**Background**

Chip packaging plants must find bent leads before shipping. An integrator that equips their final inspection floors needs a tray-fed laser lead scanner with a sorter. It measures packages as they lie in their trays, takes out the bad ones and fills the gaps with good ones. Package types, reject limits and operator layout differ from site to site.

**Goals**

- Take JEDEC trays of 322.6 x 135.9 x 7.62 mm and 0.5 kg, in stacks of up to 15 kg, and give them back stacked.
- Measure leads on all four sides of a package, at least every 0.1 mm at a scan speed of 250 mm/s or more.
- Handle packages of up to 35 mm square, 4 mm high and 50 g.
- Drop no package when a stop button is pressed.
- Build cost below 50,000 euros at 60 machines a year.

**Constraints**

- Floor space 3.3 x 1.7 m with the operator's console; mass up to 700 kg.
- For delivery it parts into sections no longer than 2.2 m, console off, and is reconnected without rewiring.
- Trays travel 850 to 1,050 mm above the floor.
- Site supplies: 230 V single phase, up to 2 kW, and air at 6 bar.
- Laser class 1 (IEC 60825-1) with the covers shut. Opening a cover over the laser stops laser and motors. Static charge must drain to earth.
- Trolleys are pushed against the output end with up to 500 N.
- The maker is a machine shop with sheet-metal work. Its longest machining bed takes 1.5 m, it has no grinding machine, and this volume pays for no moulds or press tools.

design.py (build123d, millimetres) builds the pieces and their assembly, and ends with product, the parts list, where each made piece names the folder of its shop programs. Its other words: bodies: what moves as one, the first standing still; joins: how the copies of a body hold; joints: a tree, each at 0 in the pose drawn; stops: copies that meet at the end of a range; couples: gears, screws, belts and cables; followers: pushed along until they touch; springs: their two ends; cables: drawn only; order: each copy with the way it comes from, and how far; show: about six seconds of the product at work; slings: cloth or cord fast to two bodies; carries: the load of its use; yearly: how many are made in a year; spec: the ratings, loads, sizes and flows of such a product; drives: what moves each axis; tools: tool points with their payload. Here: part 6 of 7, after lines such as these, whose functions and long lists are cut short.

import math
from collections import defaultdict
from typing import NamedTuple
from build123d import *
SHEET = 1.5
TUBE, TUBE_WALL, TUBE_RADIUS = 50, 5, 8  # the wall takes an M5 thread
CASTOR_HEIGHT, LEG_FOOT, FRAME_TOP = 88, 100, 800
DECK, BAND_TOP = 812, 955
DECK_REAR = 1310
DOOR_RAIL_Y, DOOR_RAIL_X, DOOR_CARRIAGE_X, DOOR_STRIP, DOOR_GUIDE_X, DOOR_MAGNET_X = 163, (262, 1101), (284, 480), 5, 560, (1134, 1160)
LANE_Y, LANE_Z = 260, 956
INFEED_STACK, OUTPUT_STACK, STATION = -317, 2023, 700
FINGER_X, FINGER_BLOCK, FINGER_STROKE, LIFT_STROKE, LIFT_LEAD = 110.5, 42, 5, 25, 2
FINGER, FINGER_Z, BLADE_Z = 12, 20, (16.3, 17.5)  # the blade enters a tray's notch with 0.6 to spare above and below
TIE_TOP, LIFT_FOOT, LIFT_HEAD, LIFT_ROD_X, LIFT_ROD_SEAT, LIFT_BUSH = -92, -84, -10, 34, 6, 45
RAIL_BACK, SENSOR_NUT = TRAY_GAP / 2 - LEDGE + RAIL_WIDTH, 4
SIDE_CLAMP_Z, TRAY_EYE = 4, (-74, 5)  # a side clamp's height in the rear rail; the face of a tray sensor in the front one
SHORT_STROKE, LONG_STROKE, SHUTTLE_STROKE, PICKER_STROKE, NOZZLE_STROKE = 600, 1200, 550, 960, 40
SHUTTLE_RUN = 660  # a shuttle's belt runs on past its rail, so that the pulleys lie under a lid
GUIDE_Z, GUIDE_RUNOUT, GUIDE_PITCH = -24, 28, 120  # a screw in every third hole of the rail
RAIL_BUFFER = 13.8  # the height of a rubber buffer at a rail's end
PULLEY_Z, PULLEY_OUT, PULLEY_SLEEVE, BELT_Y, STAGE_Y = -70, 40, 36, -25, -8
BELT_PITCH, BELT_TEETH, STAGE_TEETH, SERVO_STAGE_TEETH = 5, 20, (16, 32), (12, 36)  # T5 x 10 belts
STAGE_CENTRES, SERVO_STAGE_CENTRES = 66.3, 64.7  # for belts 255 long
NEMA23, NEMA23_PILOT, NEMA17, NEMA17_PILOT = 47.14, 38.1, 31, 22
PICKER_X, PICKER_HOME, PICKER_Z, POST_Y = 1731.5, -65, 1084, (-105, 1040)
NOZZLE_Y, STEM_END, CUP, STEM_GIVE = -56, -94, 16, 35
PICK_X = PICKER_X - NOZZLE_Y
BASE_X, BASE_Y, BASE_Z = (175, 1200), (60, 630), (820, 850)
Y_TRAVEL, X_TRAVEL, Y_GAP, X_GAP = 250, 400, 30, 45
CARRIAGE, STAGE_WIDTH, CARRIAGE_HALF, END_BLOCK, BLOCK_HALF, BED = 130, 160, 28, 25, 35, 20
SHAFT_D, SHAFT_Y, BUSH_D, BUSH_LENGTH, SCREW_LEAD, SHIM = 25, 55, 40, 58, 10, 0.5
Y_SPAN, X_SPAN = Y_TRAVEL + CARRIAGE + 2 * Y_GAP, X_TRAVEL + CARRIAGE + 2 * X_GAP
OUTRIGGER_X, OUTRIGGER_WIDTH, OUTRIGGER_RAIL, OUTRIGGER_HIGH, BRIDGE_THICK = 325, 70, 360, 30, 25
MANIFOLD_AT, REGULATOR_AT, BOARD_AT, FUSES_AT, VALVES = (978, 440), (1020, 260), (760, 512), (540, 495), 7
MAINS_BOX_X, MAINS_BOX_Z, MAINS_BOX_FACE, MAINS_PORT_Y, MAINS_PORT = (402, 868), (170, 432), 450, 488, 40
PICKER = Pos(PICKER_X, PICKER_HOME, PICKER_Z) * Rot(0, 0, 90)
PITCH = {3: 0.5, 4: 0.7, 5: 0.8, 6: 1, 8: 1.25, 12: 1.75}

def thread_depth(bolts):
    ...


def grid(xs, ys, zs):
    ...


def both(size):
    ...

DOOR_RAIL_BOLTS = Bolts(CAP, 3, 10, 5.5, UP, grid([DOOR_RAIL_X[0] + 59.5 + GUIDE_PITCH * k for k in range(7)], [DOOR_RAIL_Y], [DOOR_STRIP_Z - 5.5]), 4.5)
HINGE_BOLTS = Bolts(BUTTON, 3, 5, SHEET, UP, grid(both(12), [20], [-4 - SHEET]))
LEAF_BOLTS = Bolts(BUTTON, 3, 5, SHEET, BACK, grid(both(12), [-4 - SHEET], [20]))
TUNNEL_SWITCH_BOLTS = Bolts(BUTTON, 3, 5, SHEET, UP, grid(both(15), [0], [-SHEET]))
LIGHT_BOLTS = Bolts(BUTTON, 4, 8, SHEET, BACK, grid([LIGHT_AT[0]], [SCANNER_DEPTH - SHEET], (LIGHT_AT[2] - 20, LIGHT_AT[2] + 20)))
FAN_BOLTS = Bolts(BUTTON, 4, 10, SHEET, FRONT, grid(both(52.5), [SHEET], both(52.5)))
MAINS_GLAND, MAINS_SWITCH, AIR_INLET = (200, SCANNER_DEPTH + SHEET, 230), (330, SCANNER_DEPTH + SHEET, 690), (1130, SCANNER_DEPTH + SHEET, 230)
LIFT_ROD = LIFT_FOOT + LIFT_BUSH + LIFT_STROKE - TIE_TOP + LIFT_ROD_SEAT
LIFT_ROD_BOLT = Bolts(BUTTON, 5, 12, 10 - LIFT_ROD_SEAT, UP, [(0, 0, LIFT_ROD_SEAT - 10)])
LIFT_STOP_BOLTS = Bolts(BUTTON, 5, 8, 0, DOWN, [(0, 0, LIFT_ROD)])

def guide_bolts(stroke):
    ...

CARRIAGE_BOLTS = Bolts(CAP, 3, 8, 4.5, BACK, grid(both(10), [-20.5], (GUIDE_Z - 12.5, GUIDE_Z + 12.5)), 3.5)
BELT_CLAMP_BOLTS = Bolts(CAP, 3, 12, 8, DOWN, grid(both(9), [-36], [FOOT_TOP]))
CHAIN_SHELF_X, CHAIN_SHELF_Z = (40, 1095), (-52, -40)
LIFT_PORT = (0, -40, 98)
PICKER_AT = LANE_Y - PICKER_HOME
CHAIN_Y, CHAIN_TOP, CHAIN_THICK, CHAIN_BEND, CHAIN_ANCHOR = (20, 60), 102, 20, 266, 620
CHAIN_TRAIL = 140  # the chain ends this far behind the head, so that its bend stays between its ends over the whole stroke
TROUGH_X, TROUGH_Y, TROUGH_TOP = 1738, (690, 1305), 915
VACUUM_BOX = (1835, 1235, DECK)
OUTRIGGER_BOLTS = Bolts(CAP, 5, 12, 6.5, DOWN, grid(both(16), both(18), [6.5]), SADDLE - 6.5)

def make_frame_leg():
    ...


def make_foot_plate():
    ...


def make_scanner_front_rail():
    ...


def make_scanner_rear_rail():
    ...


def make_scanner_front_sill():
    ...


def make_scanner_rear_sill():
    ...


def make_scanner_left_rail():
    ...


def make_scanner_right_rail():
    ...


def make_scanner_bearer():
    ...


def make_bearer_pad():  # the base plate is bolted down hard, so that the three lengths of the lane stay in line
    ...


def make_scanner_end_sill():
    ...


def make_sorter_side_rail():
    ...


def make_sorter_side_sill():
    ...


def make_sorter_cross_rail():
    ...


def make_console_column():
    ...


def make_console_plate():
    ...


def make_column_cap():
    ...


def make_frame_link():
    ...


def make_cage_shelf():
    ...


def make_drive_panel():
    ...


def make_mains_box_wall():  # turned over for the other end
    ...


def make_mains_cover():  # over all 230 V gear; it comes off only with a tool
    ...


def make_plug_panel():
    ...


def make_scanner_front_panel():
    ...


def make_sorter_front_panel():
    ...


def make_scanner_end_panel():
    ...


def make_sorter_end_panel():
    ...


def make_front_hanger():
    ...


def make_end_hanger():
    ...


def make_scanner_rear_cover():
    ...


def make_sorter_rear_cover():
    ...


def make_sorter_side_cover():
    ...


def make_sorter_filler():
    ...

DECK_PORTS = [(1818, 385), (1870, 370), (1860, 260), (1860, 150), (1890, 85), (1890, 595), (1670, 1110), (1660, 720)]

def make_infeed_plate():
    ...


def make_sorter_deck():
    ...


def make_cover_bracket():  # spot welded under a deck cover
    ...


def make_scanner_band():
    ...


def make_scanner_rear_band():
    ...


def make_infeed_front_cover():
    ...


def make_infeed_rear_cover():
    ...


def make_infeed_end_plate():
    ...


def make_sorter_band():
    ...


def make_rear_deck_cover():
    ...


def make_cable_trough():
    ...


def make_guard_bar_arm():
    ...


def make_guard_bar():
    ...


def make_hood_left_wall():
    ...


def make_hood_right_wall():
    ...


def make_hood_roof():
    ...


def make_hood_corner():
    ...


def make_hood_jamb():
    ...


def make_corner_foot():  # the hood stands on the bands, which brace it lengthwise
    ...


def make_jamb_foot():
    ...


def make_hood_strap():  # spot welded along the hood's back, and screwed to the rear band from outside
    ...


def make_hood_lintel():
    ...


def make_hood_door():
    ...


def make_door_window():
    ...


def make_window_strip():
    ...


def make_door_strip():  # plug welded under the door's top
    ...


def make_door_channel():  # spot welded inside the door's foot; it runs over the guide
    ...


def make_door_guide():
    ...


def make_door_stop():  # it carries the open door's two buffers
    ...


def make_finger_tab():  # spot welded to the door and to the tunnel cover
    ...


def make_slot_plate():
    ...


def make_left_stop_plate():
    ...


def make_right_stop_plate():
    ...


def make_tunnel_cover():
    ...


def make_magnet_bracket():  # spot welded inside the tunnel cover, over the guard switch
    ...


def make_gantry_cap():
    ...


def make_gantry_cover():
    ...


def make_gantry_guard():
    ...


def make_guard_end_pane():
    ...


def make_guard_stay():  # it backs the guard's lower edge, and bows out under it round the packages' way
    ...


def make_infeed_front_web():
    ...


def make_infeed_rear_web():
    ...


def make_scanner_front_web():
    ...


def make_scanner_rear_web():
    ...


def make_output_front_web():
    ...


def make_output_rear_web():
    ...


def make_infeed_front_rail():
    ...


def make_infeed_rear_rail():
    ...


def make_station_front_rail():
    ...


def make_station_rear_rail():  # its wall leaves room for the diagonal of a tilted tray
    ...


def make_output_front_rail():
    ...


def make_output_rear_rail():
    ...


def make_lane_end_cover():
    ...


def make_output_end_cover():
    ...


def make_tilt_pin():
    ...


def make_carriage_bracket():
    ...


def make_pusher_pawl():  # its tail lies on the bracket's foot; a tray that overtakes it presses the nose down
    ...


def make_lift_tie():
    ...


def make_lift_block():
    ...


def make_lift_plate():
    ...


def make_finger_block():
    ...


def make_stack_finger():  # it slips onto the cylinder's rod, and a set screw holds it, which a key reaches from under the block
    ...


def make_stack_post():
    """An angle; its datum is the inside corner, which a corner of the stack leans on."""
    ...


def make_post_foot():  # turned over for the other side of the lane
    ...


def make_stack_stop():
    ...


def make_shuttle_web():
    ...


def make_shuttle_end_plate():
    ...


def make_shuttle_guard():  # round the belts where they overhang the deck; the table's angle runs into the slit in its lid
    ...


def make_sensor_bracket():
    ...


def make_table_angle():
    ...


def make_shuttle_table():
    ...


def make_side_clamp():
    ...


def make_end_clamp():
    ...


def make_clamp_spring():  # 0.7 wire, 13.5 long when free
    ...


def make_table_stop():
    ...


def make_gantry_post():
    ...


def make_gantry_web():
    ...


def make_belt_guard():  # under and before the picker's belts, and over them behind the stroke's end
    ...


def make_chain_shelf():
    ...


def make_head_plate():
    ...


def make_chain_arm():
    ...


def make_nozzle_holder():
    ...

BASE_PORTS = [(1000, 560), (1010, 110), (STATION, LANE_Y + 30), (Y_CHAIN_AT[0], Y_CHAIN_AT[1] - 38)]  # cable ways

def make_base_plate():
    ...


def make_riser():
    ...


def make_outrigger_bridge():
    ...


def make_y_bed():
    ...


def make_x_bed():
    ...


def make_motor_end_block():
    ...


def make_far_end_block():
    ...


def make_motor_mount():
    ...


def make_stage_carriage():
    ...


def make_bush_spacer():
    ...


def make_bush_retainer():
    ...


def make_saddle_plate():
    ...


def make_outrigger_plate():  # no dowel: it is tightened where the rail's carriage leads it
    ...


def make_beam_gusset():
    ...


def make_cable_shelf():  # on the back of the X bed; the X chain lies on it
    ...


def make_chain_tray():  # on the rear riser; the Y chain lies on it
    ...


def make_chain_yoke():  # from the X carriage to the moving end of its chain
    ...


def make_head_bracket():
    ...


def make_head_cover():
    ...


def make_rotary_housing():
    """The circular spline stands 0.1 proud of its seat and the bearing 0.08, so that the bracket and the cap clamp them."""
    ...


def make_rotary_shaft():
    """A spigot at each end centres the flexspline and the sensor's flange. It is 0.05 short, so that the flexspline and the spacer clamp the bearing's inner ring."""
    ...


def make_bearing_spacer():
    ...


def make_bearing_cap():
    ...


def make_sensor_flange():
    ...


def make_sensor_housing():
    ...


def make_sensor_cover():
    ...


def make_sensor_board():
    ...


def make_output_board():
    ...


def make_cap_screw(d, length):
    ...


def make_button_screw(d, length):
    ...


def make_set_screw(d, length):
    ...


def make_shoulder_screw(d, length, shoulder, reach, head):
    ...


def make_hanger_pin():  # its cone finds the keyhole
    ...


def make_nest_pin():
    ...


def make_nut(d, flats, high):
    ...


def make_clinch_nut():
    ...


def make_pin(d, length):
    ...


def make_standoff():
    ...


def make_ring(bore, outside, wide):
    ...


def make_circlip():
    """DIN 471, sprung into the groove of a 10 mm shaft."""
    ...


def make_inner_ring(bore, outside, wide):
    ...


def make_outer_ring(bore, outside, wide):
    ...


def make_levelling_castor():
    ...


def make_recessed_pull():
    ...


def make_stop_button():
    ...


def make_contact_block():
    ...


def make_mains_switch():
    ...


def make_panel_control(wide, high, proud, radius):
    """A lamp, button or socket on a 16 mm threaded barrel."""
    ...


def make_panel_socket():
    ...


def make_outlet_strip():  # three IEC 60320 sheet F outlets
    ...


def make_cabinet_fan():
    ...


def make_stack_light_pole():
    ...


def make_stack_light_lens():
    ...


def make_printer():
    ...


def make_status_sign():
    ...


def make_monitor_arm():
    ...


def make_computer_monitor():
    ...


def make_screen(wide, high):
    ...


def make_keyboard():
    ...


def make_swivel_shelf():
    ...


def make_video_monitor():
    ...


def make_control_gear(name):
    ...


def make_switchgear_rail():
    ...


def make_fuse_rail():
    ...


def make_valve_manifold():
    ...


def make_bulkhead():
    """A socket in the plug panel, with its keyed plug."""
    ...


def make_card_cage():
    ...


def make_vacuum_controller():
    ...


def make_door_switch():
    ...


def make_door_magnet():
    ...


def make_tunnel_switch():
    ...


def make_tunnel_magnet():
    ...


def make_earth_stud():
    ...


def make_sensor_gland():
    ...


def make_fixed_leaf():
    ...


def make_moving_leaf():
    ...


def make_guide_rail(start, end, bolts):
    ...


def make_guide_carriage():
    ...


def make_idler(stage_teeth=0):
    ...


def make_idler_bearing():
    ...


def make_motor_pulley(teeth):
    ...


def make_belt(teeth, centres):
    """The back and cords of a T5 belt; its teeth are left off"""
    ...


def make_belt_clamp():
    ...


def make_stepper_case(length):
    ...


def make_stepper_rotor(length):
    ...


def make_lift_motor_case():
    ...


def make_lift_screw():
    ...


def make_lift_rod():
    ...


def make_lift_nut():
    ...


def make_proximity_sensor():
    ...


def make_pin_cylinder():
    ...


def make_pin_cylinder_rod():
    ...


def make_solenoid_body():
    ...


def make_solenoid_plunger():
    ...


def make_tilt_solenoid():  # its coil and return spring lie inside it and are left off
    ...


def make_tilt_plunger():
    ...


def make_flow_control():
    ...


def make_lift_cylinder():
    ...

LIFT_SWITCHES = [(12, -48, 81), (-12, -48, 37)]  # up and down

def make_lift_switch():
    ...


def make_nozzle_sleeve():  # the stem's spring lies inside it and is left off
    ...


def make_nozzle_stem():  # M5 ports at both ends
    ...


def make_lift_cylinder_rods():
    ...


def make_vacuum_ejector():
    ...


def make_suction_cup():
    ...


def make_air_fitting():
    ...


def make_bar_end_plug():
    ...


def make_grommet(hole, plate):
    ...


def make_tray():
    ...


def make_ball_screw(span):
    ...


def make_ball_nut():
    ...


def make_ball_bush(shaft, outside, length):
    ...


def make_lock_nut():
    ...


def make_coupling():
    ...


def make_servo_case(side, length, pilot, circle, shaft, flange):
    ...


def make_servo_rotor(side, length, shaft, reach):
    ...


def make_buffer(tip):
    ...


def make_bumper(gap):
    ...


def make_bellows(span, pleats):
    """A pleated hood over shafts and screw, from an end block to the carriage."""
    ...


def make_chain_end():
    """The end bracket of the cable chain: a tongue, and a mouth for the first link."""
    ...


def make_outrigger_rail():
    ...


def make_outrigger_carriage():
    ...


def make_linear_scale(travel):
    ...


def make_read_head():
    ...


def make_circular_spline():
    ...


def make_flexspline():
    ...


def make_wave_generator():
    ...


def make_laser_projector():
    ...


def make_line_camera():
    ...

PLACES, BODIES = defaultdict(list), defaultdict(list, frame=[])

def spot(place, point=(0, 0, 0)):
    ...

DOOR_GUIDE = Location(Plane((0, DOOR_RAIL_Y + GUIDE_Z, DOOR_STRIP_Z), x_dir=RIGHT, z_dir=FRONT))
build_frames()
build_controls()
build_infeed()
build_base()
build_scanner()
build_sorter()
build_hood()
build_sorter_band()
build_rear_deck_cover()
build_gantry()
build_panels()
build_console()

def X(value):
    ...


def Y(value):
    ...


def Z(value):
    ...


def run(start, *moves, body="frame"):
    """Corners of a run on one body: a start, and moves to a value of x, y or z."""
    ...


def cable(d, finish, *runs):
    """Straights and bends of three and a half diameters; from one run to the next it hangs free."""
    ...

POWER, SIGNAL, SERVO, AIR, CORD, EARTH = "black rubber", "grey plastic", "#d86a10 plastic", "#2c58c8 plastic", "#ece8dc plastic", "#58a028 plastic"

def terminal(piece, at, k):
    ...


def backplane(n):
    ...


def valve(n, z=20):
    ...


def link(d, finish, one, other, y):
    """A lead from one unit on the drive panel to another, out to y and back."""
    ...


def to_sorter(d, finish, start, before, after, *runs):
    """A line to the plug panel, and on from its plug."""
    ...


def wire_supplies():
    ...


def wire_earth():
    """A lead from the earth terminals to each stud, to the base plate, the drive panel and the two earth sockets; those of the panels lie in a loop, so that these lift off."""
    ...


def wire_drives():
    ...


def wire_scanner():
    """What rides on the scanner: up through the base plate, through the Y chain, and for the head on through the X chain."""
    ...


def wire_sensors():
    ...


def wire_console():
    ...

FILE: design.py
def pipe_air():
    inlet, outlet = (Vector(terminal("Air regulator", REGULATOR_AT, 0)) + (0, 0, z) for z in both(25))
    x, rear, z = AIR_INLET
    cable(8, AIR, run((x, rear - 26, z), Y(530), Vector(inlet.X, 530, inlet.Z), Y(inlet.Y)))
    link(8, AIR, outlet, valve(VALVES - 1, -30), 530)
    low = DECK + 23
    for n, (stack, ports) in enumerate(((INFEED_STACK, [(124, 150), (124, 408)]), (OUTPUT_STACK, [DECK_PORTS[3], DECK_PORTS[1]]))):
        for side, (port_x, port_y) in zip((-1, 1), ports):
            for k, finger in enumerate(both(FINGER_X)):
                start, before = valve(n, 28 - 12 * k - 6 * side), [Y(340 + 5 * k + 2 * side), Z(600 + 5 * k)]
                after = [X(port_x + 8 * k - 4), Y(port_y), Z(low + 5 * k), X(stack + finger), Y(LANE_Y + side * 110), Z(LANE_Z + FINGER_Z - 5)]
                if stack == OUTPUT_STACK:
                    to_sorter(4, AIR, start, before, after)
                else:
                    cable(4, AIR, run(start, *before, *after))
    clamp_y, clamp_z = LANE_Y + RAIL_BACK + SENSOR_NUT + 18, LANE_Z + SIDE_CLAMP_Z
    cable(4, AIR, run(valve(5), Y(BASE_PORTS[0][1] - 14), Z(560), Y(505), X(BASE_PORTS[0][0] + 12), Z(745), Y(BASE_PORTS[0][1] - 6), Z(872), X(STATION), Y(clamp_y + 35), Z(clamp_z), Y(clamp_y)))
    to_sorter(4, AIR, valve(6), [Y(352), Z(606)], [X(DECK_PORTS[1][0]), Y(DECK_PORTS[1][1] + 9), Z(930), Y(clamp_y + 22), X(PICK_X), Z(clamp_z), Y(clamp_y)])
    shelf, head = PICKER_Z + CHAIN_SHELF_Z[1] + CHAIN_THICK / 2, PICKER_Z + CHAIN_TOP - CHAIN_THICK / 2
    port_x, port_y = DECK_PORTS[7]
    bend, middle, tail = PICKER_HOME + CHAIN_BEND, (shelf + head) / 2, LANE_Y + CHAIN_TRAIL
    on_head = lambda point: spot(PICKER * Pos(PICKER_AT, 0, 0), point)
    apex = lambda x: run((x, bend - head + middle, middle - 1), Z(middle + 1))
    for n, (lane, end) in enumerate(((CHAIN_Y[0] + 12, Vector(LIFT_PORT) + (17, 0, 8)), (CHAIN_Y[1] - 12, (19, -17, 74)))):
        x, (end_x, end_y, end_z) = PICKER_X - lane, on_head(end)
        down = [Y(end_y + 14), Z(end_z + 12), Y(end_y), Z(end_z)] if n else [Y(end_y + 30), Z(end_z), Y(end_y)]
        to_sorter(4, AIR, valve(2 + n), [Y(320 + 6 * n), Z(620)], [X(port_x - 7), Y(port_y - 5 + 10 * n), Z(shelf + 6 * n), X(x), Y(bend)], apex(x),
                  run((x, bend, head), Y(tail + 35 + 6 * n), Z(head + 32 + 6 * n), X(end_x), *down, body="picker traverse"))
        # the cable chain that guides the line; its links are left off
        cable(CHAIN_THICK - 1, POWER, run((x, PICKER_HOME + CHAIN_ANCHOR - 13, shelf), Y(bend)), apex(x), run((x, bend, head), Y(tail - 13), body="picker traverse"))
    line, (up, down) = PICKER_X - CHAIN_Y[0] - 6, [on_head(Vector(point) + (0, -1.5, 11)) for point in LIFT_SWITCHES]
    to_sorter(3, SIGNAL, backplane(50), [X(384), Z(720)], [X(port_x), Y(port_y + 9), Z(shelf - 5), X(line), Y(bend)], apex(line),
              run((line, bend, head), Y(tail + 28), Z(head + 26), X(up[0]), Y(up[1]), Z(up[2]), body="picker traverse"))
    cable(3, SIGNAL, run(up, Z(up[2] + 25), Y(down[1]), Z(down[2]), body="picker traverse"))  # the lift's two switches share a cable
    nozzle = spot(PICKER, (PICKER_AT, NOZZLE_Y, 31))
    cable(4, AIR, run(spot(PICKER, (PICKER_AT + 25, -17, 50)), Y(LANE_Y + 42), X(nozzle[0]), Z(nozzle[2] + 70), body="picker traverse"), run(Vector(nozzle) + (0, 0, 30), Z(nozzle[2]), body="nozzle"))
    x, y, z = VACUUM_BOX
    to_sorter(4, AIR, valve(4), [Y(334), Z(612)], [X(1570), Y(DECK_PORTS[6][1] - 9), X(DECK_PORTS[6][0] - 4), Z(low + 10), Y(1290), X(TROUGH_X - 30), Z(TROUGH_TOP + 12)],
              run((x - 40, y + 40, z + 70), Vector(x - 20, y + 40, z + 36)))
    line = PICKER_X - sum(CHAIN_Y) / 2
    cable(4, AIR, run((x - 20, y - 40, z + 36), Z(TROUGH_TOP + 25), X(TROUGH_X - 7), Y(port_y + 20), X(port_x - 12), Z(shelf + 12), X(line), Y(bend)),
          apex(line), run((line, bend, head), Y(tail + 50), Z(nozzle[2] + 35), X(nozzle[0] - 39), Z(nozzle[2] + 5), Y(LANE_Y + 25), body="picker traverse"))
    cable(4, AIR, run((x + 47, y + 40, z + 25), X(x + 60)), run((x + 95, DECK_REAR + 20, z + 5), Z(z - 40)), run((x + 95, DECK_REAR + 12, 60), Z(2), Y(DECK_REAR + 200)))


wire_supplies()
wire_earth()
wire_drives()
wire_scanner()
wire_sensors()
wire_console()
pipe_air()


def copies(name, piece):
    return [place * piece for place in PLACES[name]]


if __name__ == "__main__":
    assembly = Compound(children=[
        *copies("Frame leg", make_frame_leg()),  # Frame leg
        *copies("Foot plate", make_foot_plate()),  # Foot plate
        *copies("Scanner front sill", make_scanner_front_sill()),  # Scanner front sill
        *copies("Scanner rear sill", make_scanner_rear_sill()),  # Scanner rear sill
        *copies("Scanner end sill", make_scanner_end_sill()),  # Scanner end sill
        *copies("Scanner front rail", make_scanner_front_rail()),  # Scanner front rail
        *copies("Scanner rear rail", make_scanner_rear_rail()),  # Scanner rear rail
        *copies("Scanner left rail", make_scanner_left_rail()),  # Scanner left rail
        *copies("Scanner right rail", make_scanner_right_rail()),  # Scanner right rail
        *copies("Scanner bearer", make_scanner_bearer()),  # Scanner bearer
        *copies("Console column", make_console_column()),  # Console column
        *copies("Column cap", make_column_cap()),  # Column cap
        *copies("Earth stud", make_earth_stud()),  # Earth stud
        *copies("Large washer", make_ring(4.3, 12, 1)),  # Large washer
        *copies("Nut M4", make_nut(4, 7, 3.2)),  # Nut M4
        *copies("Column grommet", make_grommet(16, TUBE_WALL)),  # Column grommet
        *copies("Levelling castor", make_levelling_castor()),  # Levelling castor

        *copies("Sorter side sill", make_sorter_side_sill()),  # Sorter side sill
        *copies("Sorter side rail", make_sorter_side_rail()),  # Sorter side rail
        *copies("Sorter cross rail", make_sorter_cross_rail()),  # Sorter cross rail
        *copies("Frame link", make_frame_link()),  # Frame link
        *copies("Sorter filler", make_sorter_filler()),  # Sorter filler
        *copies("Sorter side cover", make_sorter_side_cover()),  # Sorter side cover
        *copies("Cage shelf", make_cage_shelf()),  # Cage shelf
        *copies("Card cage", make_card_cage()),  # Card cage
        *copies("Drive panel", make_drive_panel()),  # Drive panel
        *copies("Servo amplifier", make_control_gear("Servo amplifier")),  # Servo amplifier
        *copies("Stepper driver", make_control_gear("Stepper driver")),  # Stepper driver
        *copies("Motor supply", make_control_gear("Motor supply")),  # Motor supply
        *copies("Control supply", make_control_gear("Control supply")),  # Control supply
        *copies("Mains filter", make_control_gear("Mains filter")),  # Mains filter
        *copies("Switchgear rail", make_switchgear_rail()),  # Switchgear rail
        *copies("Valve manifold", make_valve_manifold()),  # Valve manifold
        *copies("Air regulator", make_control_gear("Air regulator")),  # Air regulator
        *copies("Standoff", make_standoff()),  # Standoff
        *copies("Output board", make_output_board()),  # Output board
        *copies("Infeed plate", make_infeed_plate()),  # Infeed plate
        *copies("Deck grommet", make_grommet(30, DECK - FRAME_TOP)),  # Deck grommet
        *copies("Stepper case", make_stepper_case(56)),  # Stepper case
        *copies("Stepper rotor", make_stepper_rotor(56)),  # Stepper rotor
        *copies("Stage pinion", make_motor_pulley(STAGE_TEETH[0])),  # Stage pinion
        *copies("Short guide rail", make_guide_rail(-GUIDE_RUNOUT, SHORT_STROKE + GUIDE_RUNOUT, guide_bolts(SHORT_STROKE))),  # Short guide rail
        *copies("Short guide carriage", make_guide_carriage()),  # Short guide carriage
        *copies("Rail buffer", make_buffer(RAIL_BUFFER)),  # Rail buffer
        *copies("Idler bearing", make_idler_bearing()),  # Idler bearing
        *copies("Idler", make_idler()),  # Idler
        *copies("Stage pulley bearing", make_idler_bearing()),  # Stage pulley bearing
        *copies("Stage pulley", make_idler(STAGE_TEETH[1])),  # Stage pulley
        *copies("Stage belt", make_belt(STAGE_TEETH, STAGE_CENTRES)),  # Stage belt
        *copies("Short belt", make_belt((BELT_TEETH, BELT_TEETH), SHORT_STROKE + 2 * PULLEY_OUT)),  # Short belt
        *copies("Proximity sensor", make_proximity_sensor()),  # Proximity sensor
        *copies("Carriage bracket", make_carriage_bracket()),  # Carriage bracket
        *copies("Belt clamp", make_belt_clamp()),  # Belt clamp
        *copies("Pusher pawl", make_pusher_pawl()),  # Pusher pawl
        *copies("Pawl pivot", make_shoulder_screw(4, 7, 5, 7, 9)),  # Pawl pivot
        *copies("Infeed rear web", make_infeed_rear_web()),  # Infeed rear web
        *copies("Lift tie", make_lift_tie()),  # Lift tie
        *copies("Lift motor case", make_lift_motor_case()),  # Lift motor case
        *copies("Lift screw", make_lift_screw()),  # Lift screw
        *copies("Lift block", make_lift_block()),  # Lift block
        *copies("Lift nut", make_lift_nut()),  # Lift nut
        *copies("Lift bush", make_ball_bush(8, 15, LIFT_BUSH)),  # Lift bush
        *copies("Lift rod", make_lift_rod()),  # Lift rod
        *copies("Tray sensor", make_proximity_sensor()),  # Tray sensor
        *copies("Lift plate", make_lift_plate()),  # Lift plate
        *copies("Infeed front web", make_infeed_front_web()),  # Infeed front web
        *copies("Infeed front rail", make_infeed_front_rail()),  # Infeed front rail
        *copies("Infeed rear rail", make_infeed_rear_rail()),  # Infeed rear rail
        *copies("Pin cylinder", make_pin_cylinder()),  # Pin cylinder
        *copies("Pin cylinder rod", make_pin_cylinder_rod()),  # Pin cylinder rod
        *copies("Stack finger", make_stack_finger()),  # Stack finger
        *copies("Finger block", make_finger_block()),  # Finger block
        *copies("Post foot", make_post_foot()),  # Post foot
        *copies("Stack post", make_stack_post()),  # Stack post
        *copies("Stack stop", make_stack_stop()),  # Stack stop
        *copies("Infeed front cover", make_infeed_front_cover()),  # Infeed front cover
        *copies("Infeed rear cover", make_infeed_rear_cover()),  # Infeed rear cover
        *copies("Infeed end plate", make_infeed_end_plate()),  # Infeed end plate
        *copies("Cover bracket", make_cover_bracket()),  # Cover bracket
        *copies("Clinch nut", make_clinch_nut()),  # Clinch nut
        *copies("Strap jack", make_panel_control(34, 34, 8, 3)),  # Strap jack
        *copies("Panel nut", make_nut(16, 19, 4)),  # Panel nut
        *copies("Lane end cover", make_lane_end_cover()),  # Lane end cover
        *copies("Load button", make_panel_control(30, 30, 6, 2)),  # Load button
        *copies("Base plate", make_base_plate()),  # Base plate
        *copies("Base grommet", make_grommet(50, BASE_Z[1] - BASE_Z[0])),  # Base grommet
        *copies("Riser", make_riser()),  # Riser
        *copies("Long guide rail", make_guide_rail(-GUIDE_RUNOUT, LONG_STROKE + GUIDE_RUNOUT, guide_bolts(LONG_STROKE))),  # Long guide rail
        *copies("Long guide carriage", make_guide_carriage()),  # Long guide carriage
        *copies("Long belt", make_belt((BELT_TEETH, BELT_TEETH), LONG_STROKE + 2 * PULLEY_OUT)),  # Long belt
        *copies("Scanner front web", make_scanner_front_web()),  # Scanner front web
        *copies("Scanner rear web", make_scanner_rear_web()),  # Scanner rear web
        *copies("Solenoid", make_solenoid_body()),  # Solenoid
        *copies("Solenoid plunger", make_solenoid_plunger()),  # Solenoid plunger
        *copies("Station front rail", make_station_front_rail()),  # Station front rail
        *copies("Station rear rail", make_station_rear_rail()),  # Station rear rail
        *copies("Datum pin", make_pin(5, 16)),  # Datum pin
        *copies("Tray", make_tray()),  # Tray
        *copies("Scanner band", make_scanner_band()),  # Scanner band
        *copies("Door guide", make_door_guide()),  # Door guide
        *copies("Y bed", make_y_bed()),  # Y bed
        *copies("Stage carriage", make_stage_carriage()),  # Stage carriage
        *copies("Y ball screw", make_ball_screw(Y_SPAN)),  # Y ball screw
        *copies("Y ball nut", make_ball_nut()),  # Y ball nut
        *copies("Bush spacer", make_bush_spacer()),  # Bush spacer
        *copies("Ball bush", make_ball_bush(SHAFT_D, BUSH_D, BUSH_LENGTH)),  # Ball bush
        *copies("Bush retainer", make_bush_retainer()),  # Bush retainer
        *copies("Stage servo case", make_servo_case(60, 95, 50, 70, 14, 7)),  # Stage servo case
        *copies("Stage servo rotor", make_servo_rotor(60, 95, 14, 26)),  # Stage servo rotor
        *copies("Motor end block", make_motor_end_block()),  # Motor end block
        *copies("Y bumper", make_bumper(Y_GAP)),  # Y bumper
        *copies("Far end block", make_far_end_block()),  # Far end block
        *copies("Y guide shaft", make_pin(SHAFT_D, Y_SPAN + 2 * END_BLOCK)),  # Y guide shaft
        *copies("Bearing shim", make_ring(20, 28, SHIM)),  # Bearing shim
        *copies("Screw bearing outer ring", make_outer_ring(12, 28, 8)),  # Screw bearing outer ring
        *copies("Screw bearing inner ring", make_inner_ring(12, 28, 8)),  # Screw bearing inner ring
        *copies("Lock nut", make_lock_nut()),  # Lock nut
        *copies("Tail bearing outer ring", make_outer_ring(10, 26, 8)),  # Tail bearing outer ring
        *copies("Tail bearing inner ring", make_inner_ring(10, 26, 8)),  # Tail bearing inner ring
        *copies("Circlip", make_circlip()),  # Circlip
        *copies("Motor mount", make_motor_mount()),  # Motor mount
        *copies("Coupling", make_coupling()),  # Coupling
        *copies("Y scale", make_linear_scale(Y_TRAVEL)),  # Y scale
        *copies("Read head", make_read_head()),  # Read head
        *copies("Y bellows", make_bellows(Y_SPAN, 12)),  # Y bellows
        *copies("Saddle plate", make_saddle_plate()),  # Saddle plate
        *copies("X bed", make_x_bed()),  # X bed
        *copies("Beam gusset", make_beam_gusset()),  # Beam gusset
        *copies("X ball screw", make_ball_screw(X_SPAN)),  # X ball screw
        *copies("X ball nut", make_ball_nut()),  # X ball nut
        *copies("X bumper", make_bumper(X_GAP)),  # X bumper
        *copies("X guide shaft", make_pin(SHAFT_D, X_SPAN + 2 * END_BLOCK)),  # X guide shaft
        *copies("X scale", make_linear_scale(X_TRAVEL)),  # X scale
        *copies("X bellows", make_bellows(X_SPAN, 20)),  # X bellows
        *copies("Cable shelf", make_cable_shelf()),  # Cable shelf
        *copies("Circular spline", make_circular_spline()),  # Circular spline
        *copies("Flexspline", make_flexspline()),  # Flexspline
        *copies("Wave generator", make_wave_generator()),  # Wave generator
        *copies("Rotary housing", make_rotary_housing()),  # Rotary housing
        *copies("Rotary bearing outer ring", make_outer_ring(20, 36, 8)),  # Rotary bearing outer ring
        *copies("Rotary bearing inner ring", make_inner_ring(20, 36, 8)),  # Rotary bearing inner ring
        *copies("Bearing cap", make_bearing_cap()),  # Bearing cap
        *copies("Rotary shaft", make_rotary_shaft()),  # Rotary shaft
        *copies("Bearing spacer", make_bearing_spacer()),  # Bearing spacer
        *copies("Sensor flange", make_sensor_flange()),  # Sensor flange
        *copies("Turn servo case", make_servo_case(40, 75, 30, 46, 8, 5)),  # Turn servo case
        *copies("Turn servo rotor", make_servo_rotor(40, 75, 8, 25)),  # Turn servo rotor
        *copies("Sensor housing", make_sensor_housing()),  # Sensor housing
        *copies("Sensor gland", make_sensor_gland()),  # Sensor gland
        *copies("Laser projector", make_laser_projector()),  # Laser projector
        *copies("Line camera", make_line_camera()),  # Line camera
        *copies("Sensor board", make_sensor_board()),  # Sensor board
        *copies("Sensor cover", make_sensor_cover()),  # Sensor cover
        *copies("Head bracket", make_head_bracket()),  # Head bracket
        *copies("Head cover", make_head_cover()),  # Head cover
        *copies("Sorter deck", make_sorter_deck()),  # Sorter deck
        *copies("Output rear web", make_output_rear_web()),  # Output rear web
        *copies("Output front web", make_output_front_web()),  # Output front web
        *copies("Output front rail", make_output_front_rail()),  # Output front rail
        *copies("Output rear rail", make_output_rear_rail()),  # Output rear rail
        *copies("Unload button", make_panel_control(26, 26, 14, 4)),  # Unload button
        *copies("Guard bar arm", make_guard_bar_arm()),  # Guard bar arm
        *copies("Guard bar", make_guard_bar()),  # Guard bar
        *copies("Bar end plug", make_bar_end_plug()),  # Bar end plug
        *copies("Table angle", make_table_angle()),  # Table angle
        *copies("Shuttle table", make_shuttle_table()),  # Shuttle table
        *copies("Table stop", make_table_stop()),  # Table stop
        *copies("Shuttle end plate", make_shuttle_end_plate()),  # Shuttle end plate
        *copies("Shuttle web", make_shuttle_web()),  # Shuttle web
        *copies("Cable trough", make_cable_trough()),  # Cable trough
        *copies("Vacuum controller", make_vacuum_controller()),  # Vacuum controller
        *copies("Hood roof", make_hood_roof()),  # Hood roof
        *copies("Hood left wall", make_hood_left_wall()),  # Hood left wall
        *copies("Hood right wall", make_hood_right_wall()),  # Hood right wall
        *copies("Hood lintel", make_hood_lintel()),  # Hood lintel
        *copies("Hood corner", make_hood_corner()),  # Hood corner
        *copies("Hood jamb", make_hood_jamb()),  # Hood jamb
        *copies("Slot plate", make_slot_plate()),  # Slot plate
        *copies("Stud M4x10", make_pin(4, 10)),  # Stud M4x10
        *copies("Left stop plate", make_left_stop_plate()),  # Left stop plate
        *copies("Stop button", make_stop_button()),  # Stop button
        *copies("Stop contacts", make_contact_block()),  # Stop contacts
        *copies("Green lamp", make_panel_control(24, 18, 6, 1.5)),  # Green lamp
        *copies("Start button", make_panel_control(20, 20, 10, 2)),  # Start button
        *copies("Reset button", make_panel_control(20, 20, 10, 2)),  # Reset button
        *copies("Key switch", make_panel_control(22, 22, 12, 10.9)),  # Key switch
        *copies("Right stop plate", make_right_stop_plate()),  # Right stop plate
        *copies("Green light", make_stack_light_lens()),  # Green light
        *copies("Amber light", make_stack_light_lens()),  # Amber light
        *copies("Red light", make_stack_light_lens()),  # Red light
        *copies("Stack light pole", make_stack_light_pole()),  # Stack light pole
        *copies("Door switch", make_door_switch()),  # Door switch
        *copies("Hood door", make_hood_door()),  # Hood door
        *copies("Stud M4x14", make_pin(4, 14)),  # Stud M4x14
        *copies("Finger tab", make_finger_tab()),  # Finger tab
        *copies("Door carriage", make_guide_carriage()),  # Door carriage
        *copies("Door strip", make_door_strip()),  # Door strip
        *copies("Door channel", make_door_channel()),  # Door channel
        *copies("Door window", make_door_window()),  # Door window
        *copies("Window strip", make_window_strip()),  # Window strip
        *copies("Door rail", make_guide_rail(*DOOR_RAIL_X, DOOR_RAIL_BOLTS.at(DOOR_GUIDE.inverse()))),  # Door rail
        *copies("Door stop", make_door_stop()),  # Door stop
        *copies("Door magnet", make_door_magnet()),  # Door magnet
        *copies("Sorter band", make_sorter_band()),  # Sorter band
        *copies("Tunnel cover", make_tunnel_cover()),  # Tunnel cover
        *copies("Rear deck cover", make_rear_deck_cover()),  # Rear deck cover
        *copies("Tunnel lamp", make_panel_control(34, 22, 5, 3)),  # Tunnel lamp
        *copies("Fixed leaf", make_fixed_leaf()),  # Fixed leaf
        *copies("Moving leaf", make_moving_leaf()),  # Moving leaf
        *copies("Picker servo case", make_stepper_case(76)),  # Picker servo case
        *copies("Picker servo rotor", make_stepper_rotor(76)),  # Picker servo rotor
        *copies("Servo stage pinion", make_motor_pulley(SERVO_STAGE_TEETH[0])),  # Servo stage pinion
        *copies("Picker guide rail", make_guide_rail(-GUIDE_RUNOUT, PICKER_STROKE + GUIDE_RUNOUT, guide_bolts(PICKER_STROKE))),  # Picker guide rail
        *copies("Picker guide carriage", make_guide_carriage()),  # Picker guide carriage
        *copies("Servo stage pulley bearing", make_idler_bearing()),  # Servo stage pulley bearing
        *copies("Servo stage pulley", make_idler(SERVO_STAGE_TEETH[1])),  # Servo stage pulley
        *copies("Servo stage belt", make_belt(SERVO_STAGE_TEETH, SERVO_STAGE_CENTRES)),  # Servo stage belt
        *copies("Lift cylinder", make_lift_cylinder()),  # Lift cylinder
        *copies("Lift cylinder rods", make_lift_cylinder_rods()),  # Lift cylinder rods
        *copies("Head plate", make_head_plate()),  # Head plate
        *copies("Vacuum ejector", make_vacuum_ejector()),  # Vacuum ejector
        *copies("Chain arm", make_chain_arm()),  # Chain arm
        *copies("Nozzle holder", make_nozzle_holder()),  # Nozzle holder
        *copies("Nozzle stem", make_nozzle_stem()),  # Nozzle stem
        *copies("Suction cup", make_suction_cup()),  # Suction cup
        *copies("Air fitting", make_air_fitting()),  # Air fitting
        *copies("Gantry web", make_gantry_web()),  # Gantry web
        *copies("Gantry post", make_gantry_post()),  # Gantry post
        *copies("Chain shelf", make_chain_shelf()),  # Chain shelf
        *copies("Belt guard", make_belt_guard()),  # Belt guard
        *copies("Chain end", make_chain_end()),  # Chain end
        *copies("Gantry cover", make_gantry_cover()),  # Gantry cover
        *copies("Gantry guard", make_gantry_guard()),  # Gantry guard
        *copies("Gantry cap", make_gantry_cap()),  # Gantry cap
        *copies("Guard end pane", make_guard_end_pane()),  # Guard end pane
        *copies("Scanner front panel", make_scanner_front_panel()),  # Scanner front panel
        *copies("Front hanger", make_front_hanger()),  # Front hanger
        *copies("Recessed pull", make_recessed_pull()),  # Recessed pull
        *copies("Scanner end panel", make_scanner_end_panel()),  # Scanner end panel
        *copies("End hanger", make_end_hanger()),  # End hanger
        *copies("Sorter end panel", make_sorter_end_panel()),  # Sorter end panel
        *copies("Sorter front panel", make_sorter_front_panel()),  # Sorter front panel
        *copies("Scanner rear cover", make_scanner_rear_cover()),  # Scanner rear cover
        *copies("Cabinet fan", make_cabinet_fan()),  # Cabinet fan
        *copies("Mains gland", make_panel_control(22, 22, 20, 10.9)),  # Mains gland
        *copies("Air inlet", make_panel_control(20, 20, 18, 9.9)),  # Air inlet
        *copies("Mains switch", make_mains_switch()),  # Mains switch
        *copies("Mains contacts", make_contact_block()),  # Mains contacts
        *copies("Sorter rear cover", make_sorter_rear_cover()),  # Sorter rear cover
        *copies("Panel socket", make_panel_socket()),  # Panel socket
        *copies("Monitor arm", make_monitor_arm()),  # Monitor arm
        *copies("Swivel shelf", make_swivel_shelf()),  # Swivel shelf
        *copies("Keyboard", make_keyboard()),  # Keyboard
        *copies("Computer monitor", make_computer_monitor()),  # Computer monitor
        *copies("Computer screen", make_screen(330, 260)),  # Computer screen
        *copies("Video monitor", make_video_monitor()),  # Video monitor
        *copies("Video screen", make_screen(260, 210)),  # Video screen
        *copies("Printer", make_printer()),  # Printer
        *copies("Status sign", make_status_sign()),  # Status sign
        *copies("Bearer pad", make_bearer_pad()),  # Bearer pad
        *copies("Console plate", make_console_plate()),  # Console plate
        *copies("Mains box wall", make_mains_box_wall()),  # Mains box wall
        *copies("Mains cover", make_mains_cover()),  # Mains cover
        *copies("Plug panel", make_plug_panel()),  # Plug panel
        *copies("Scanner rear band", make_scanner_rear_band()),  # Scanner rear band
        *copies("Corner foot", make_corner_foot()),  # Corner foot
        *copies("Jamb foot", make_jamb_foot()),  # Jamb foot
        *copies("Hood strap", make_hood_strap()),  # Hood strap
        *copies("Magnet bracket", make_magnet_bracket()),  # Magnet bracket
        *copies("Guard stay", make_guard_stay()),  # Guard stay
        *copies("Output end cover", make_output_end_cover()),  # Output end cover
        *copies("Tilt pin", make_tilt_pin()),  # Tilt pin
        *copies("Shuttle guard", make_shuttle_guard()),  # Shuttle guard
        *copies("Sensor bracket", make_sensor_bracket()),  # Sensor bracket
        *copies("Side clamp", make_side_clamp()),  # Side clamp
        *copies("End clamp", make_end_clamp()),  # End clamp
        *copies("Clamp spring", make_clamp_spring()),  # Clamp spring
        *copies("Outrigger bridge", make_outrigger_bridge()),  # Outrigger bridge
        *copies("Outrigger plate", make_outrigger_plate()),  # Outrigger plate
        *copies("Chain tray", make_chain_tray()),  # Chain tray
        *copies("Chain yoke", make_chain_yoke()),  # Chain yoke
        *copies("Hanger pin", make_hanger_pin()),  # Hanger pin
        *copies("Nest pin", make_nest_pin()),  # Nest pin
        *copies("Outlet strip", make_outlet_strip()),  # Outlet strip
        *copies("Fuse rail", make_fuse_rail()),  # Fuse rail
        *copies("Lead connector", make_bulkhead()),  # Lead connector
        *copies("Air connector", make_bulkhead()),  # Air connector
        *copies("Mains grommet", make_grommet(MAINS_PORT, SHEET)),  # Mains grommet
        *copies("Tunnel switch", make_tunnel_switch()),  # Tunnel switch
        *copies("Tunnel magnet", make_tunnel_magnet()),  # Tunnel magnet
        *copies("Tilt solenoid", make_tilt_solenoid()),  # Tilt solenoid
        *copies("Tilt plunger", make_tilt_plunger()),  # Tilt plunger
        *copies("Flow control", make_flow_control()),  # Flow control
        *copies("Lift switch", make_lift_switch()),  # Lift switch
        *copies("Nozzle sleeve", make_nozzle_sleeve()),  # Nozzle sleeve
        *copies("Outrigger rail", make_outrigger_rail()),  # Outrigger rail
        *copies("Outrigger carriage", make_outrigger_carriage()),  # Outrigger carriage
        *copies("Dowel pin", make_pin(5, 16)),  # Dowel pin
        *copies("Spring dowel", make_pin(5, 12)),  # Spring dowel
        *copies("Clamp screw", make_shoulder_screw(4, 7, 5, 7, 9)),  # Clamp screw
        *copies("Sensor nut", make_nut(8, 13, SENSOR_NUT)),  # Sensor nut
        *copies("Cylinder nut", make_nut(10, 13, SENSOR_NUT)),  # Cylinder nut
        *copies("Shuttle belt", make_belt((BELT_TEETH, BELT_TEETH), SHUTTLE_RUN + 2 * PULLEY_OUT)),  # Shuttle belt
        *copies("Mat jack", make_panel_control(20, 20, 8, 9.9)),  # Mat jack
        *copies("Lane switch", make_panel_control(34, 42, 6, 2)),  # Lane switch
        *copies("Console button", make_panel_control(20, 20, 10, 2)),  # Console button
        *copies("Button screw M3x5", make_button_screw(3, 5)),  # Button screw M3x5
        *copies("Button screw M3x8", make_button_screw(3, 8)),  # Button screw M3x8
        *copies("Button screw M4x6", make_button_screw(4, 6)),  # Button screw M4x6
        *copies("Button screw M4x8", make_button_screw(4, 8)),  # Button screw M4x8
        *copies("Button screw M4x10", make_button_screw(4, 10)),  # Button screw M4x10
        *copies("Button screw M4x12", make_button_screw(4, 12)),  # Button screw M4x12
        *copies("Button screw M5x8", make_button_screw(5, 8)),  # Button screw M5x8
        *copies("Button screw M5x12", make_button_screw(5, 12)),  # Button screw M5x12
        *copies("Cap screw M3x6", make_cap_screw(3, 6)),  # Cap screw M3x6
        *copies("Cap screw M3x8", make_cap_screw(3, 8)),  # Cap screw M3x8
        *copies("Cap screw M3x10", make_cap_screw(3, 10)),  # Cap screw M3x10
        *copies("Cap screw M3x12", make_cap_screw(3, 12)),  # Cap screw M3x12
        *copies("Cap screw M3x16", make_cap_screw(3, 16)),  # Cap screw M3x16
        *copies("Cap screw M3x20", make_cap_screw(3, 20)),  # Cap screw M3x20
        *copies("Cap screw M3x30", make_cap_screw(3, 30)),  # Cap screw M3x30
        *copies("Cap screw M4x6", make_cap_screw(4, 6)),  # Cap screw M4x6
        *copies("Cap screw M4x8", make_cap_screw(4, 8)),  # Cap screw M4x8
        *copies("Cap screw M4x10", make_cap_screw(4, 10)),  # Cap screw M4x10
        *copies("Cap screw M4x12", make_cap_screw(4, 12)),  # Cap screw M4x12
        *copies("Cap screw M4x16", make_cap_screw(4, 16)),  # Cap screw M4x16
        *copies("Cap screw M4x20", make_cap_screw(4, 20)),  # Cap screw M4x20
        *copies("Cap screw M4x40", make_cap_screw(4, 40)),  # Cap screw M4x40
        *copies("Cap screw M4x50", make_cap_screw(4, 50)),  # Cap screw M4x50
        *copies("Cap screw M5x8", make_cap_screw(5, 8)),  # Cap screw M5x8
        *copies("Cap screw M5x10", make_cap_screw(5, 10)),  # Cap screw M5x10
        *copies("Cap screw M5x12", make_cap_screw(5, 12)),  # Cap screw M5x12
        *copies("Cap screw M5x16", make_cap_screw(5, 16)),  # Cap screw M5x16
        *copies("Cap screw M5x20", make_cap_screw(5, 20)),  # Cap screw M5x20
        *copies("Cap screw M5x30", make_cap_screw(5, 30)),  # Cap screw M5x30
        *copies("Cap screw M5x70", make_cap_screw(5, 70)),  # Cap screw M5x70
        *copies("Cap screw M6x16", make_cap_screw(6, 16)),  # Cap screw M6x16
        *copies("Cap screw M6x20", make_cap_screw(6, 20)),  # Cap screw M6x20
        *copies("Cap screw M6x25", make_cap_screw(6, 25)),  # Cap screw M6x25
        *copies("Cap screw M6x45", make_cap_screw(6, 45)),  # Cap screw M6x45
        *copies("Cap screw M8x25", make_cap_screw(8, 25)),  # Cap screw M8x25
        *copies("Cap screw M8x35", make_cap_screw(8, 35)),  # Cap screw M8x35
        *copies("Set screw M3x5", make_set_screw(3, 5)),  # Set screw M3x5
        *copies("Set screw M6x12", make_set_screw(6, 12)),  # Set screw M6x12
    ])


def made(material, finish, *names):
    return {name: {"folder": name.lower().replace(" ", "_"), "material": material, "finish": finish} for name in names}


def bought(name, material, finish, grams, *threads, **more):
    return {"bought": name, "material": material, "finish": finish, "grams": grams, **({"threads": sum(threads, [])} if threads else {}), **more}


def thread(male, d, pitch, start, end):
    return [{"male": male, "d": d, "pitch": pitch, "from": list(start), "to": list(end)}]


def tapped(bolts, depth=0):
    return sum((thread(False, bolts.d, PITCH[bolts.d], a, b) for a, b in zip(bolts.points(bolts.grip), bolts.points(bolts.grip + (depth or thread_depth(bolts))))), [])


def on_z(male, d, pitch, start, end):
    return thread(male, d, pitch, (0, 0, start), (0, 0, end))


def control(name, finish, grams=15):
    return bought(name + ", 16 mm", "PA6", finish, grams, on_z(True, 16, 1, 0, -14))


def pair(name, fixed, moving):
    """The fixed and the moving part of one unit: (piece, material, finish, grams, threads)."""
    return {piece: bought(name, *rest) for piece, *rest in (fixed, moving)}


def guide(size, length):
    return pair(f"profile rail and carriage miniature 15, {length} long, holes at 40", (size + " guide rail", "bearing steel", "ground steel", round(1.06 * length)),
                (size + " guide carriage", "bearing steel", "steel", 60, tapped(CARRIAGE_BOLTS, 4.5)))


def rings(piece, name, grams):
    return pair(name, (piece + " outer ring", "bearing steel", "steel", round(grams * 0.7)), (piece + " inner ring", "bearing steel", "steel", round(grams * 0.3)))


def ball_screw(axis, span):
    return pair(f"ball screw and nut 16 x 10, preloaded, thread {span + 17} long", (axis + " ball screw", "bearing steel", "bright steel", round(1.55 * span + 60), thread(True, 12, 1, (-37, 0, 0), (-24, 0, 0))),
                (axis + " ball nut", "bearing steel", "grey steel", 240))


WHITE, GREY, BLACK, BRIGHT = "#d9d4c4 paint", "#6b655f paint", "#161616 paint", "aluminium"
ALUMINIUM, STEEL, SHEET_STEEL = "aluminium 6061-T6", "mild steel S235", "steel DC01"
REDUCER, LIGHT = "strain wave reducer with 50 mm spline ring and bolted cup, 50 to 1, 3.5 N m", "stack light 24 V 3 W, three tiers, wall foot"
LIFT_CYLINDER = "twin-rod air cylinder 6 x 40, spring return, with two 24 V reed switches"
LEAD_SCREW = "lead screw stepper NEMA 17 x 40, Tr8 x 2 cut to 60, 1.5 A, with nut"

PIECES = {
    **made(STEEL, WHITE, "Frame leg", "Foot plate", "Scanner front rail", "Scanner rear rail", "Scanner front sill", "Scanner rear sill", "Scanner left rail", "Scanner right rail", "Scanner bearer", "Scanner end sill",
           "Sorter side rail", "Sorter side sill", "Sorter cross rail", "Console column", "Column cap", "Frame link", "Bearer pad", "Door strip", "Hood lintel"),
    **made(STEEL, "zinc steel", "Cage shelf", "Drive panel", "Plug panel"), **made(STEEL, GREY, "Guard bar arm"), **made("stainless steel 304", "stainless steel", "Guard bar", "Stack post", "Post foot", "Pusher pawl"),
    **made(SHEET_STEEL, WHITE, "Scanner front panel", "Sorter front panel", "Scanner end panel", "Sorter end panel", "Front hanger", "End hanger", "Scanner rear cover", "Sorter rear cover",
           "Sorter side cover", "Sorter filler", "Hood left wall", "Hood right wall", "Hood roof", "Hood corner", "Hood jamb", "Hood door", "Door channel", "Finger tab", "Tunnel cover", "Gantry cap", "Gantry cover",
           "Hood strap", "Magnet bracket", "Console plate"),
    **made(SHEET_STEEL, GREY, "Cover bracket", "Scanner band", "Infeed front cover", "Infeed rear cover", "Infeed end plate", "Sorter band", "Rear deck cover", "Slot plate",
           "Scanner rear band", "Corner foot", "Jamb foot"),
    **made(SHEET_STEEL, BLACK, "Cable trough", "Lane end cover", "Chain arm", "Belt guard", "Cable shelf", "Head cover", "Sensor cover",
           "Output end cover", "Shuttle guard", "Sensor bracket", "Chain tray", "Chain yoke"),
    **made(SHEET_STEEL, "zinc steel", "Bush retainer", "Mains box wall", "Mains cover", "Window strip"), **made("stainless steel 304", "steel", "Clamp spring"),
    **made("aluminium 5052-H32", BRIGHT, "Left stop plate", "Right stop plate"),
    **made("acrylic", "#0c1504 plastic", "Door window"), **made("acrylic", "clear", "Gantry guard", "Guard end pane"), **made("acetal (POM)", "black plastic", "Door stop", "Door guide", "Tilt pin"),
    **made(ALUMINIUM, BLACK, "Infeed plate", "Sorter deck", "Infeed front web", "Infeed rear web", "Scanner front web", "Scanner rear web", "Output front web", "Output rear web",
           "Shuttle web", "Shuttle end plate", "Guard stay", "Head plate", "Sensor housing", "Head bracket"),
    **made(ALUMINIUM, "nickel", "Infeed front rail", "Infeed rear rail", "Station front rail", "Station rear rail", "Output front rail", "Output rear rail"),
    **made(ALUMINIUM, BRIGHT, "Lift block", "Lift plate", "Finger block",
           "Stack stop", "Table angle", "Shuttle table", "Side clamp", "End clamp", "Table stop", "Gantry post", "Gantry web", "Chain shelf", "Nozzle holder", "Base plate", "Riser", "Y bed", "X bed",
           "Motor end block", "Far end block", "Stage carriage", "Saddle plate", "Beam gusset", "Carriage bracket", "Lift tie", "Sensor flange", "Rotary housing", "Bearing cap", "Motor mount", "Bush spacer",
           "Outrigger bridge", "Outrigger plate"),
    **made("stainless steel 303", "stainless steel", "Stack finger", "Rotary shaft", "Bearing spacer"), **made("FR4", "green", "Sensor board", "Output board"),
    **{name: {"bought": {"Cap": "ISO4762", "Button": "ISO7380", "Set": "ISO4026"}[name.split()[0]] + " " + name.split()[-1]} for name in PLACES if " screw M" in name},
    "Stud M4x10": {"bought": "STUD M4x10"}, "Stud M4x14": {"bought": "STUD M4x14", "finish": WHITE}, "Nut M4": {"bought": "ISO4032 M4"}, "Clinch nut": {"bought": "CLINCH M5"}, "Datum pin": {"bought": "ISO2338 5x16"},
    "Dowel pin": {"bought": "ISO2338 5x16"}, "Spring dowel": {"bought": "ISO2338 5x12"}, "Nest pin": bought("locating pin with taper head 8, shank 5 m6", "stainless steel", "stainless steel", 5),
    "Clamp screw": bought("shoulder screw 5 x 7, M4", "steel", "steel", 3, on_z(True, 4, 0.7, 0, -7)),
    "Sensor nut": bought("thin lock nut M8 x 1", "brass", "nickel", 3, on_z(False, 8, 1, 0, SENSOR_NUT)), "Cylinder nut": bought("thin lock nut M10 x 1", "brass", "nickel", 2, on_z(False, 10, 1, 0, SENSOR_NUT)),
    "Standoff": bought("hexagon standoff M3 x 8, male to female", "brass", "nickel", 2, on_z(True, 3, 0.5, 0, -5), on_z(False, 3, 0.5, 8, 2)),
    "Hanger pin": bought("keyhole stud with conical head 10, shoulder 6 x 2.2, M5", "steel", "steel", 4, on_z(True, 5, 0.8, 0, -6)), "Pawl pivot": bought("shoulder screw 5 x 7, M4", "steel", "black steel", 3, on_z(True, 4, 0.7, 0, -7)),
    "Levelling castor": bought("levelling castor with retractable pad, M12 stem, 250 kg", "aluminium", "black paint", 700, on_z(True, 12, 1.75, CASTOR_HEIGHT, CASTOR_HEIGHT + 16)),
    "Recessed pull": bought("snap-in recessed pull 122 x 45", "ABS", "#cfcabb plastic", 25, inside="#5a5752 plastic"),
    "Stop button": bought("emergency stop button 22 mm, 40 mm head, twist release", "PA6", "#c8281c plastic", 35, on_z(True, 22, 1, 0, -14)),
    "Stop contacts": bought("contact block 2 NC with ring nut, 22 mm", "PA6", "black plastic", 40, on_z(False, 22, 1, 0, -14)),
    "Mains switch": bought("lockable isolator handle, 22 mm", "PA6", "#c8281c plastic", 50, on_z(True, 22, 1, 0, -14)),
    "Mains contacts": bought("isolator switch body 2-pole 230 V 16 A with ring nut and screwed terminal shroud", "PA6", "black plastic", 90, on_z(False, 22, 1, 0, -14)),
    "Green lamp": control("pilot lamp 24 V LED, green", "#1c7a38 plastic"), "Start button": control("push button 1 NO 24 V, green", "#1c7a38 plastic"), "Reset button": control("push button 1 NO 24 V, white", "white plastic"),
    "Key switch": control("key switch 1 NO 24 V", "black plastic"), "Load button": control("push button 1 NO 24 V, white, large", "white plastic"), "Unload button": control("push button 1 NO 24 V, orange", "#e88a10 plastic"),
    "Tunnel lamp": control("pilot lamp 24 V LED, white", "white plastic"), "Strap jack": control("wrist strap earth socket", "steel"), "Mains gland": control("cable gland", "black plastic"),
    "Air inlet": control("bulkhead push-in fitting for 8 mm tube", "nickel"), "Panel nut": bought("panel nut M16 x 1", "brass", "nickel", 5, on_z(False, 16, 1, 0, 4)),
    "Mat jack": control("earth socket, 4 mm", "black plastic"), "Lane switch": control("rocker switch 1 NO 24 V", "black plastic"), "Console button": control("push button 1 NO 24 V, black", "black plastic"),
    "Panel socket": bought("circular connector M12, panel, 8 poles, 30 V, for signals", "brass", "nickel", 20, on_z(True, 12, 1, 0, -10)),
    "Outlet strip": bought("enclosed outlet strip 230 V 10 A, three IEC 60320 sheet F outlets", "PA6", "black plastic", 120),
    "Lead connector": bought("modular panel connector with keyed plug, 60 V, 20 A power and signal inserts", "aluminium", "grey paint", 450),
    "Air connector": bought("multi-tube panel connector with keyed plug, 12 tubes of 4 mm", "PA6", "black plastic", 150),
    "Fuse rail": bought("DIN rail set: 48 V feed terminal, four fuse terminals 10 A slow and seven 4 A slow", "PA6", "#b8bcbc plastic", 350),
    "Tunnel switch": bought("coded magnetic guard switch 24 V, 2 NC", "PA6", "#c8281c plastic", 20, tapped(TUNNEL_SWITCH_BOLTS)), "Tunnel magnet": bought("coded magnet for a guard switch", "PA6", "#c8281c plastic", 10),
    "Cabinet fan": bought("axial fan 120 x 120 x 25, 24 V 4 W, with filter", "PBT-GF30", "black plastic", 170, tapped(FAN_BOLTS, 25)),

    "Stack light pole": bought(LIGHT, "aluminium", "white paint", 420, tapped(LIGHT_BOLTS)), "Green light": bought(LIGHT, "PC", "#128a3c plastic", 40), "Amber light": bought(LIGHT, "PC", "#e0a010 plastic", 40),
    "Red light": bought(LIGHT, "PC", "#c8281c plastic", 40),
    "Door switch": bought("coded magnetic guard switch 24 V, 2 NC, latching 45 N", "PA6", "#c8281c plastic", 30), "Door magnet": bought("coded latching magnet, 45 N", "PA6", "#c8281c plastic", 15),
    "Earth stud": bought("weld stud M4 x 12, ISO 13918 PT, steel 4.8, copper plated", STEEL, "copper plated steel", 1, on_z(True, 4, 0.7, 1, 12)),
    "Large washer": bought("large or penny washer ISO7093 M4, 12 x 1, zinc steel", "steel", "zinc steel", 0.8), "Bearing shim": bought("shim ring 20 x 28 x 0.5, steel, DIN 988", "steel", "steel", 1.2),
    "Sensor gland": bought("cable gland M12 x 1.5, cable 3.5 to 7 mm", "PA6", "black plastic", 4, on_z(True, 12, 1.5, 0, -8)),
    "Tray sensor": bought("photoelectric sensor M8 x 1 with background suppression, 3 to 30 mm on black, 24 V", "stainless steel", "stainless steel", 14, on_z(True, 8, 1, 0, 38)),
    "Rail buffer": bought("rubber buffer 12 x 14, M4 stud", "steel", "black rubber", 4, on_z(True, 4, 0.7, 0, -8)),
    "Printer": bought("inkjet printer", "ABS", "#e4e0d0 plastic", 5300), "Status sign": bought("flip status sign", "PVC", "#f0dc28 plastic", 200),
    "Monitor arm": bought("monitor arm with keyboard tray, 25 kg", "aluminium", "#b4b2a8 paint", 5500), "Swivel shelf": bought("swivel monitor shelf", "aluminium", WHITE, 1500),
    **pair("computer monitor 17 inch", ("Computer monitor", "ABS", "#dcd8c0 plastic", 15000), ("Computer screen", "glass", "#3c3c80 paint", 1050)),
    **pair("video monitor 14 inch", ("Video monitor", "steel", "#8a8470 paint", 9000), ("Video screen", "glass", "#86a8d8 paint", 670)),
    "Keyboard": bought("keyboard with trackball", "ABS", "#e4e0c8 plastic", 1200), "Card cage": bought("19 inch card cage with processor, acquisition and motion cards, 230 V 400 W", "aluminium", BRIGHT, 18000),
    "Servo amplifier": bought("servo amplifier 48 V, 6 A, 18 A peak", "aluminium", "#2a2f38 paint", 800), "Stepper driver": bought("microstepping driver 48 V 4.2 A", "aluminium", "black paint", 280),
    "Motor supply": bought("enclosed power supply 230 V to 48 V 1000 W", "aluminium", BRIGHT, 1900), "Control supply": bought("enclosed power supply 230 V to 24 V 240 W", "aluminium", BRIGHT, 1100),
    "Mains filter": bought("mains filter 230 V 10 A", "steel", "zinc steel", 400),
    "Switchgear rail": bought("DIN rail set: circuit breaker 230 V 10 A, contactor, safety relay, earth and supply terminals", "PA6", "#b8bcbc plastic", 1100),
    "Valve manifold": bought("valve manifold, seven 3/2 solenoid valves 24 V 1 W, one with a 2 bar regulator", "aluminium", BRIGHT, 950), "Air regulator": bought("filter regulator G1/4, 5.5 bar", "aluminium", "#303438 paint", 400),
    "Vacuum controller": bought("vacuum switch with blow-off and piped vent, 24 V 2 W", "aluminium", "black paint", 350),
    **pair("die-cast friction hinge 44 x 60, 3 N m, with 90 degree stop", ("Fixed leaf", "zinc", "black paint", 35, tapped(HINGE_BOLTS, 4)), ("Moving leaf", "zinc", "black paint", 32, tapped(LEAF_BOLTS, 4))),
    **guide("Short", SHORT_STROKE + 2 * GUIDE_RUNOUT), **guide("Long", LONG_STROKE + 2 * GUIDE_RUNOUT), **guide("Picker", PICKER_STROKE + 2 * GUIDE_RUNOUT),
    **pair(f"profile rail and carriage 20, standard, preloaded, {OUTRIGGER_RAIL} long, 17.8 kN", ("Outrigger rail", "bearing steel", "ground steel", round(2.21 * OUTRIGGER_RAIL)),
           ("Outrigger carriage", "bearing steel", "ground steel", 300, tapped(OUTRIGGER_BOLTS, 6))),
    **pair("profile rail with two carriages, miniature 15, 839 long", ("Door rail", "bearing steel", "ground steel", 890), ("Door carriage", "bearing steel", "steel", 60, tapped(CARRIAGE_BOLTS, 4.5))),
    **pair("NEMA 23 stepper motor, 56 x 56, D shaft 8, 1.2 N m, 2.8 A", ("Stepper case", "steel", "black paint", 540), ("Stepper rotor", "steel", "steel", 180)),
    **pair("brushless servo motor with encoder, NEMA 23 flange, 48 V 130 W, 0.4 N m", ("Picker servo case", "steel", "black paint", 620), ("Picker servo rotor", "steel", "steel", 230)),
    **pair("toothed idler T5, 20 teeth, on sealed ball bearings and an eccentric sleeve", ("Idler bearing", "bearing steel", "steel", 28), ("Idler", "aluminium", BRIGHT, 26)),
    **pair("stepped timing pulley T5, 32 and 20 teeth, on sealed ball bearings and an eccentric sleeve", ("Stage pulley bearing", "bearing steel", "steel", 28), ("Stage pulley", "aluminium", BRIGHT, 100)),
    **pair("stepped timing pulley T5, 36 and 20 teeth, on sealed ball bearings and an eccentric sleeve", ("Servo stage pulley bearing", "bearing steel", "steel", 28), ("Servo stage pulley", "aluminium", BRIGHT, 120)),
    "Stage pinion": bought("timing pulley T5, 16 teeth, bore 8", "aluminium", BRIGHT, 20, thread(False, 3, 0.5, (4, 0, 7), (8.5, 0, 7))),
    "Servo stage pinion": bought("timing pulley T5, 12 teeth, bore 8", "aluminium", BRIGHT, 12, thread(False, 3, 0.5, (4, 0, 7), (8.5, 0, 7))),
    **{piece: bought(f"timing belt T5, 10 wide, endless, {length} long", "rubber", "black rubber", round(0.024 * length), flexible=True)
       for piece, length in (("Stage belt", 255), ("Servo stage belt", 255), ("Short belt", 1460), ("Shuttle belt", 1580), ("Long belt", 2660))},
    "Belt clamp": bought("toothed belt clamp plate T5", "aluminium", BRIGHT, 9, tapped(BELT_CLAMP_BOLTS, 5)),
    "Proximity sensor": bought("inductive proximity sensor M8 x 1, all metals (factor 1), flush, 2 mm, 24 V", "stainless steel", "stainless steel", 14, on_z(True, 8, 1, 0, 38)),
    "Lift motor case": bought(LEAD_SCREW, "steel", "black paint", 220, *[thread(False, 3, 0.5, p, (p[0], p[1], -5)) for p in grid(both(NEMA17 / 2), both(NEMA17 / 2), [0])]),
    "Lift screw": bought(LEAD_SCREW, "stainless steel", "steel", 90), "Lift nut": bought(LEAD_SCREW, "brass", "brass", 12),
    "Lift rod": bought(f"hardened ground shaft 8 x {LIFT_ROD}, ends tapped M5", "bearing steel", "ground steel", 30, tapped(LIFT_STOP_BOLTS), tapped(LIFT_ROD_BOLT)), "Lift bush": bought("linear ball bush 8 x 15 x 45, long", "bearing steel", "ground steel", 31),
    **pair("pin air cylinder 6 x 5, spring extended, plain rod, M10 x 1 body", ("Pin cylinder", "brass", "nickel", 14, on_z(True, 10, 1, 0, -10)), ("Pin cylinder rod", "stainless steel", "steel", 2)),
    **pair("tubular push solenoid 24 V 12 W, stroke 8, spring return", ("Solenoid", "steel", "zinc steel", 190), ("Solenoid plunger", "steel", "steel", 40)),
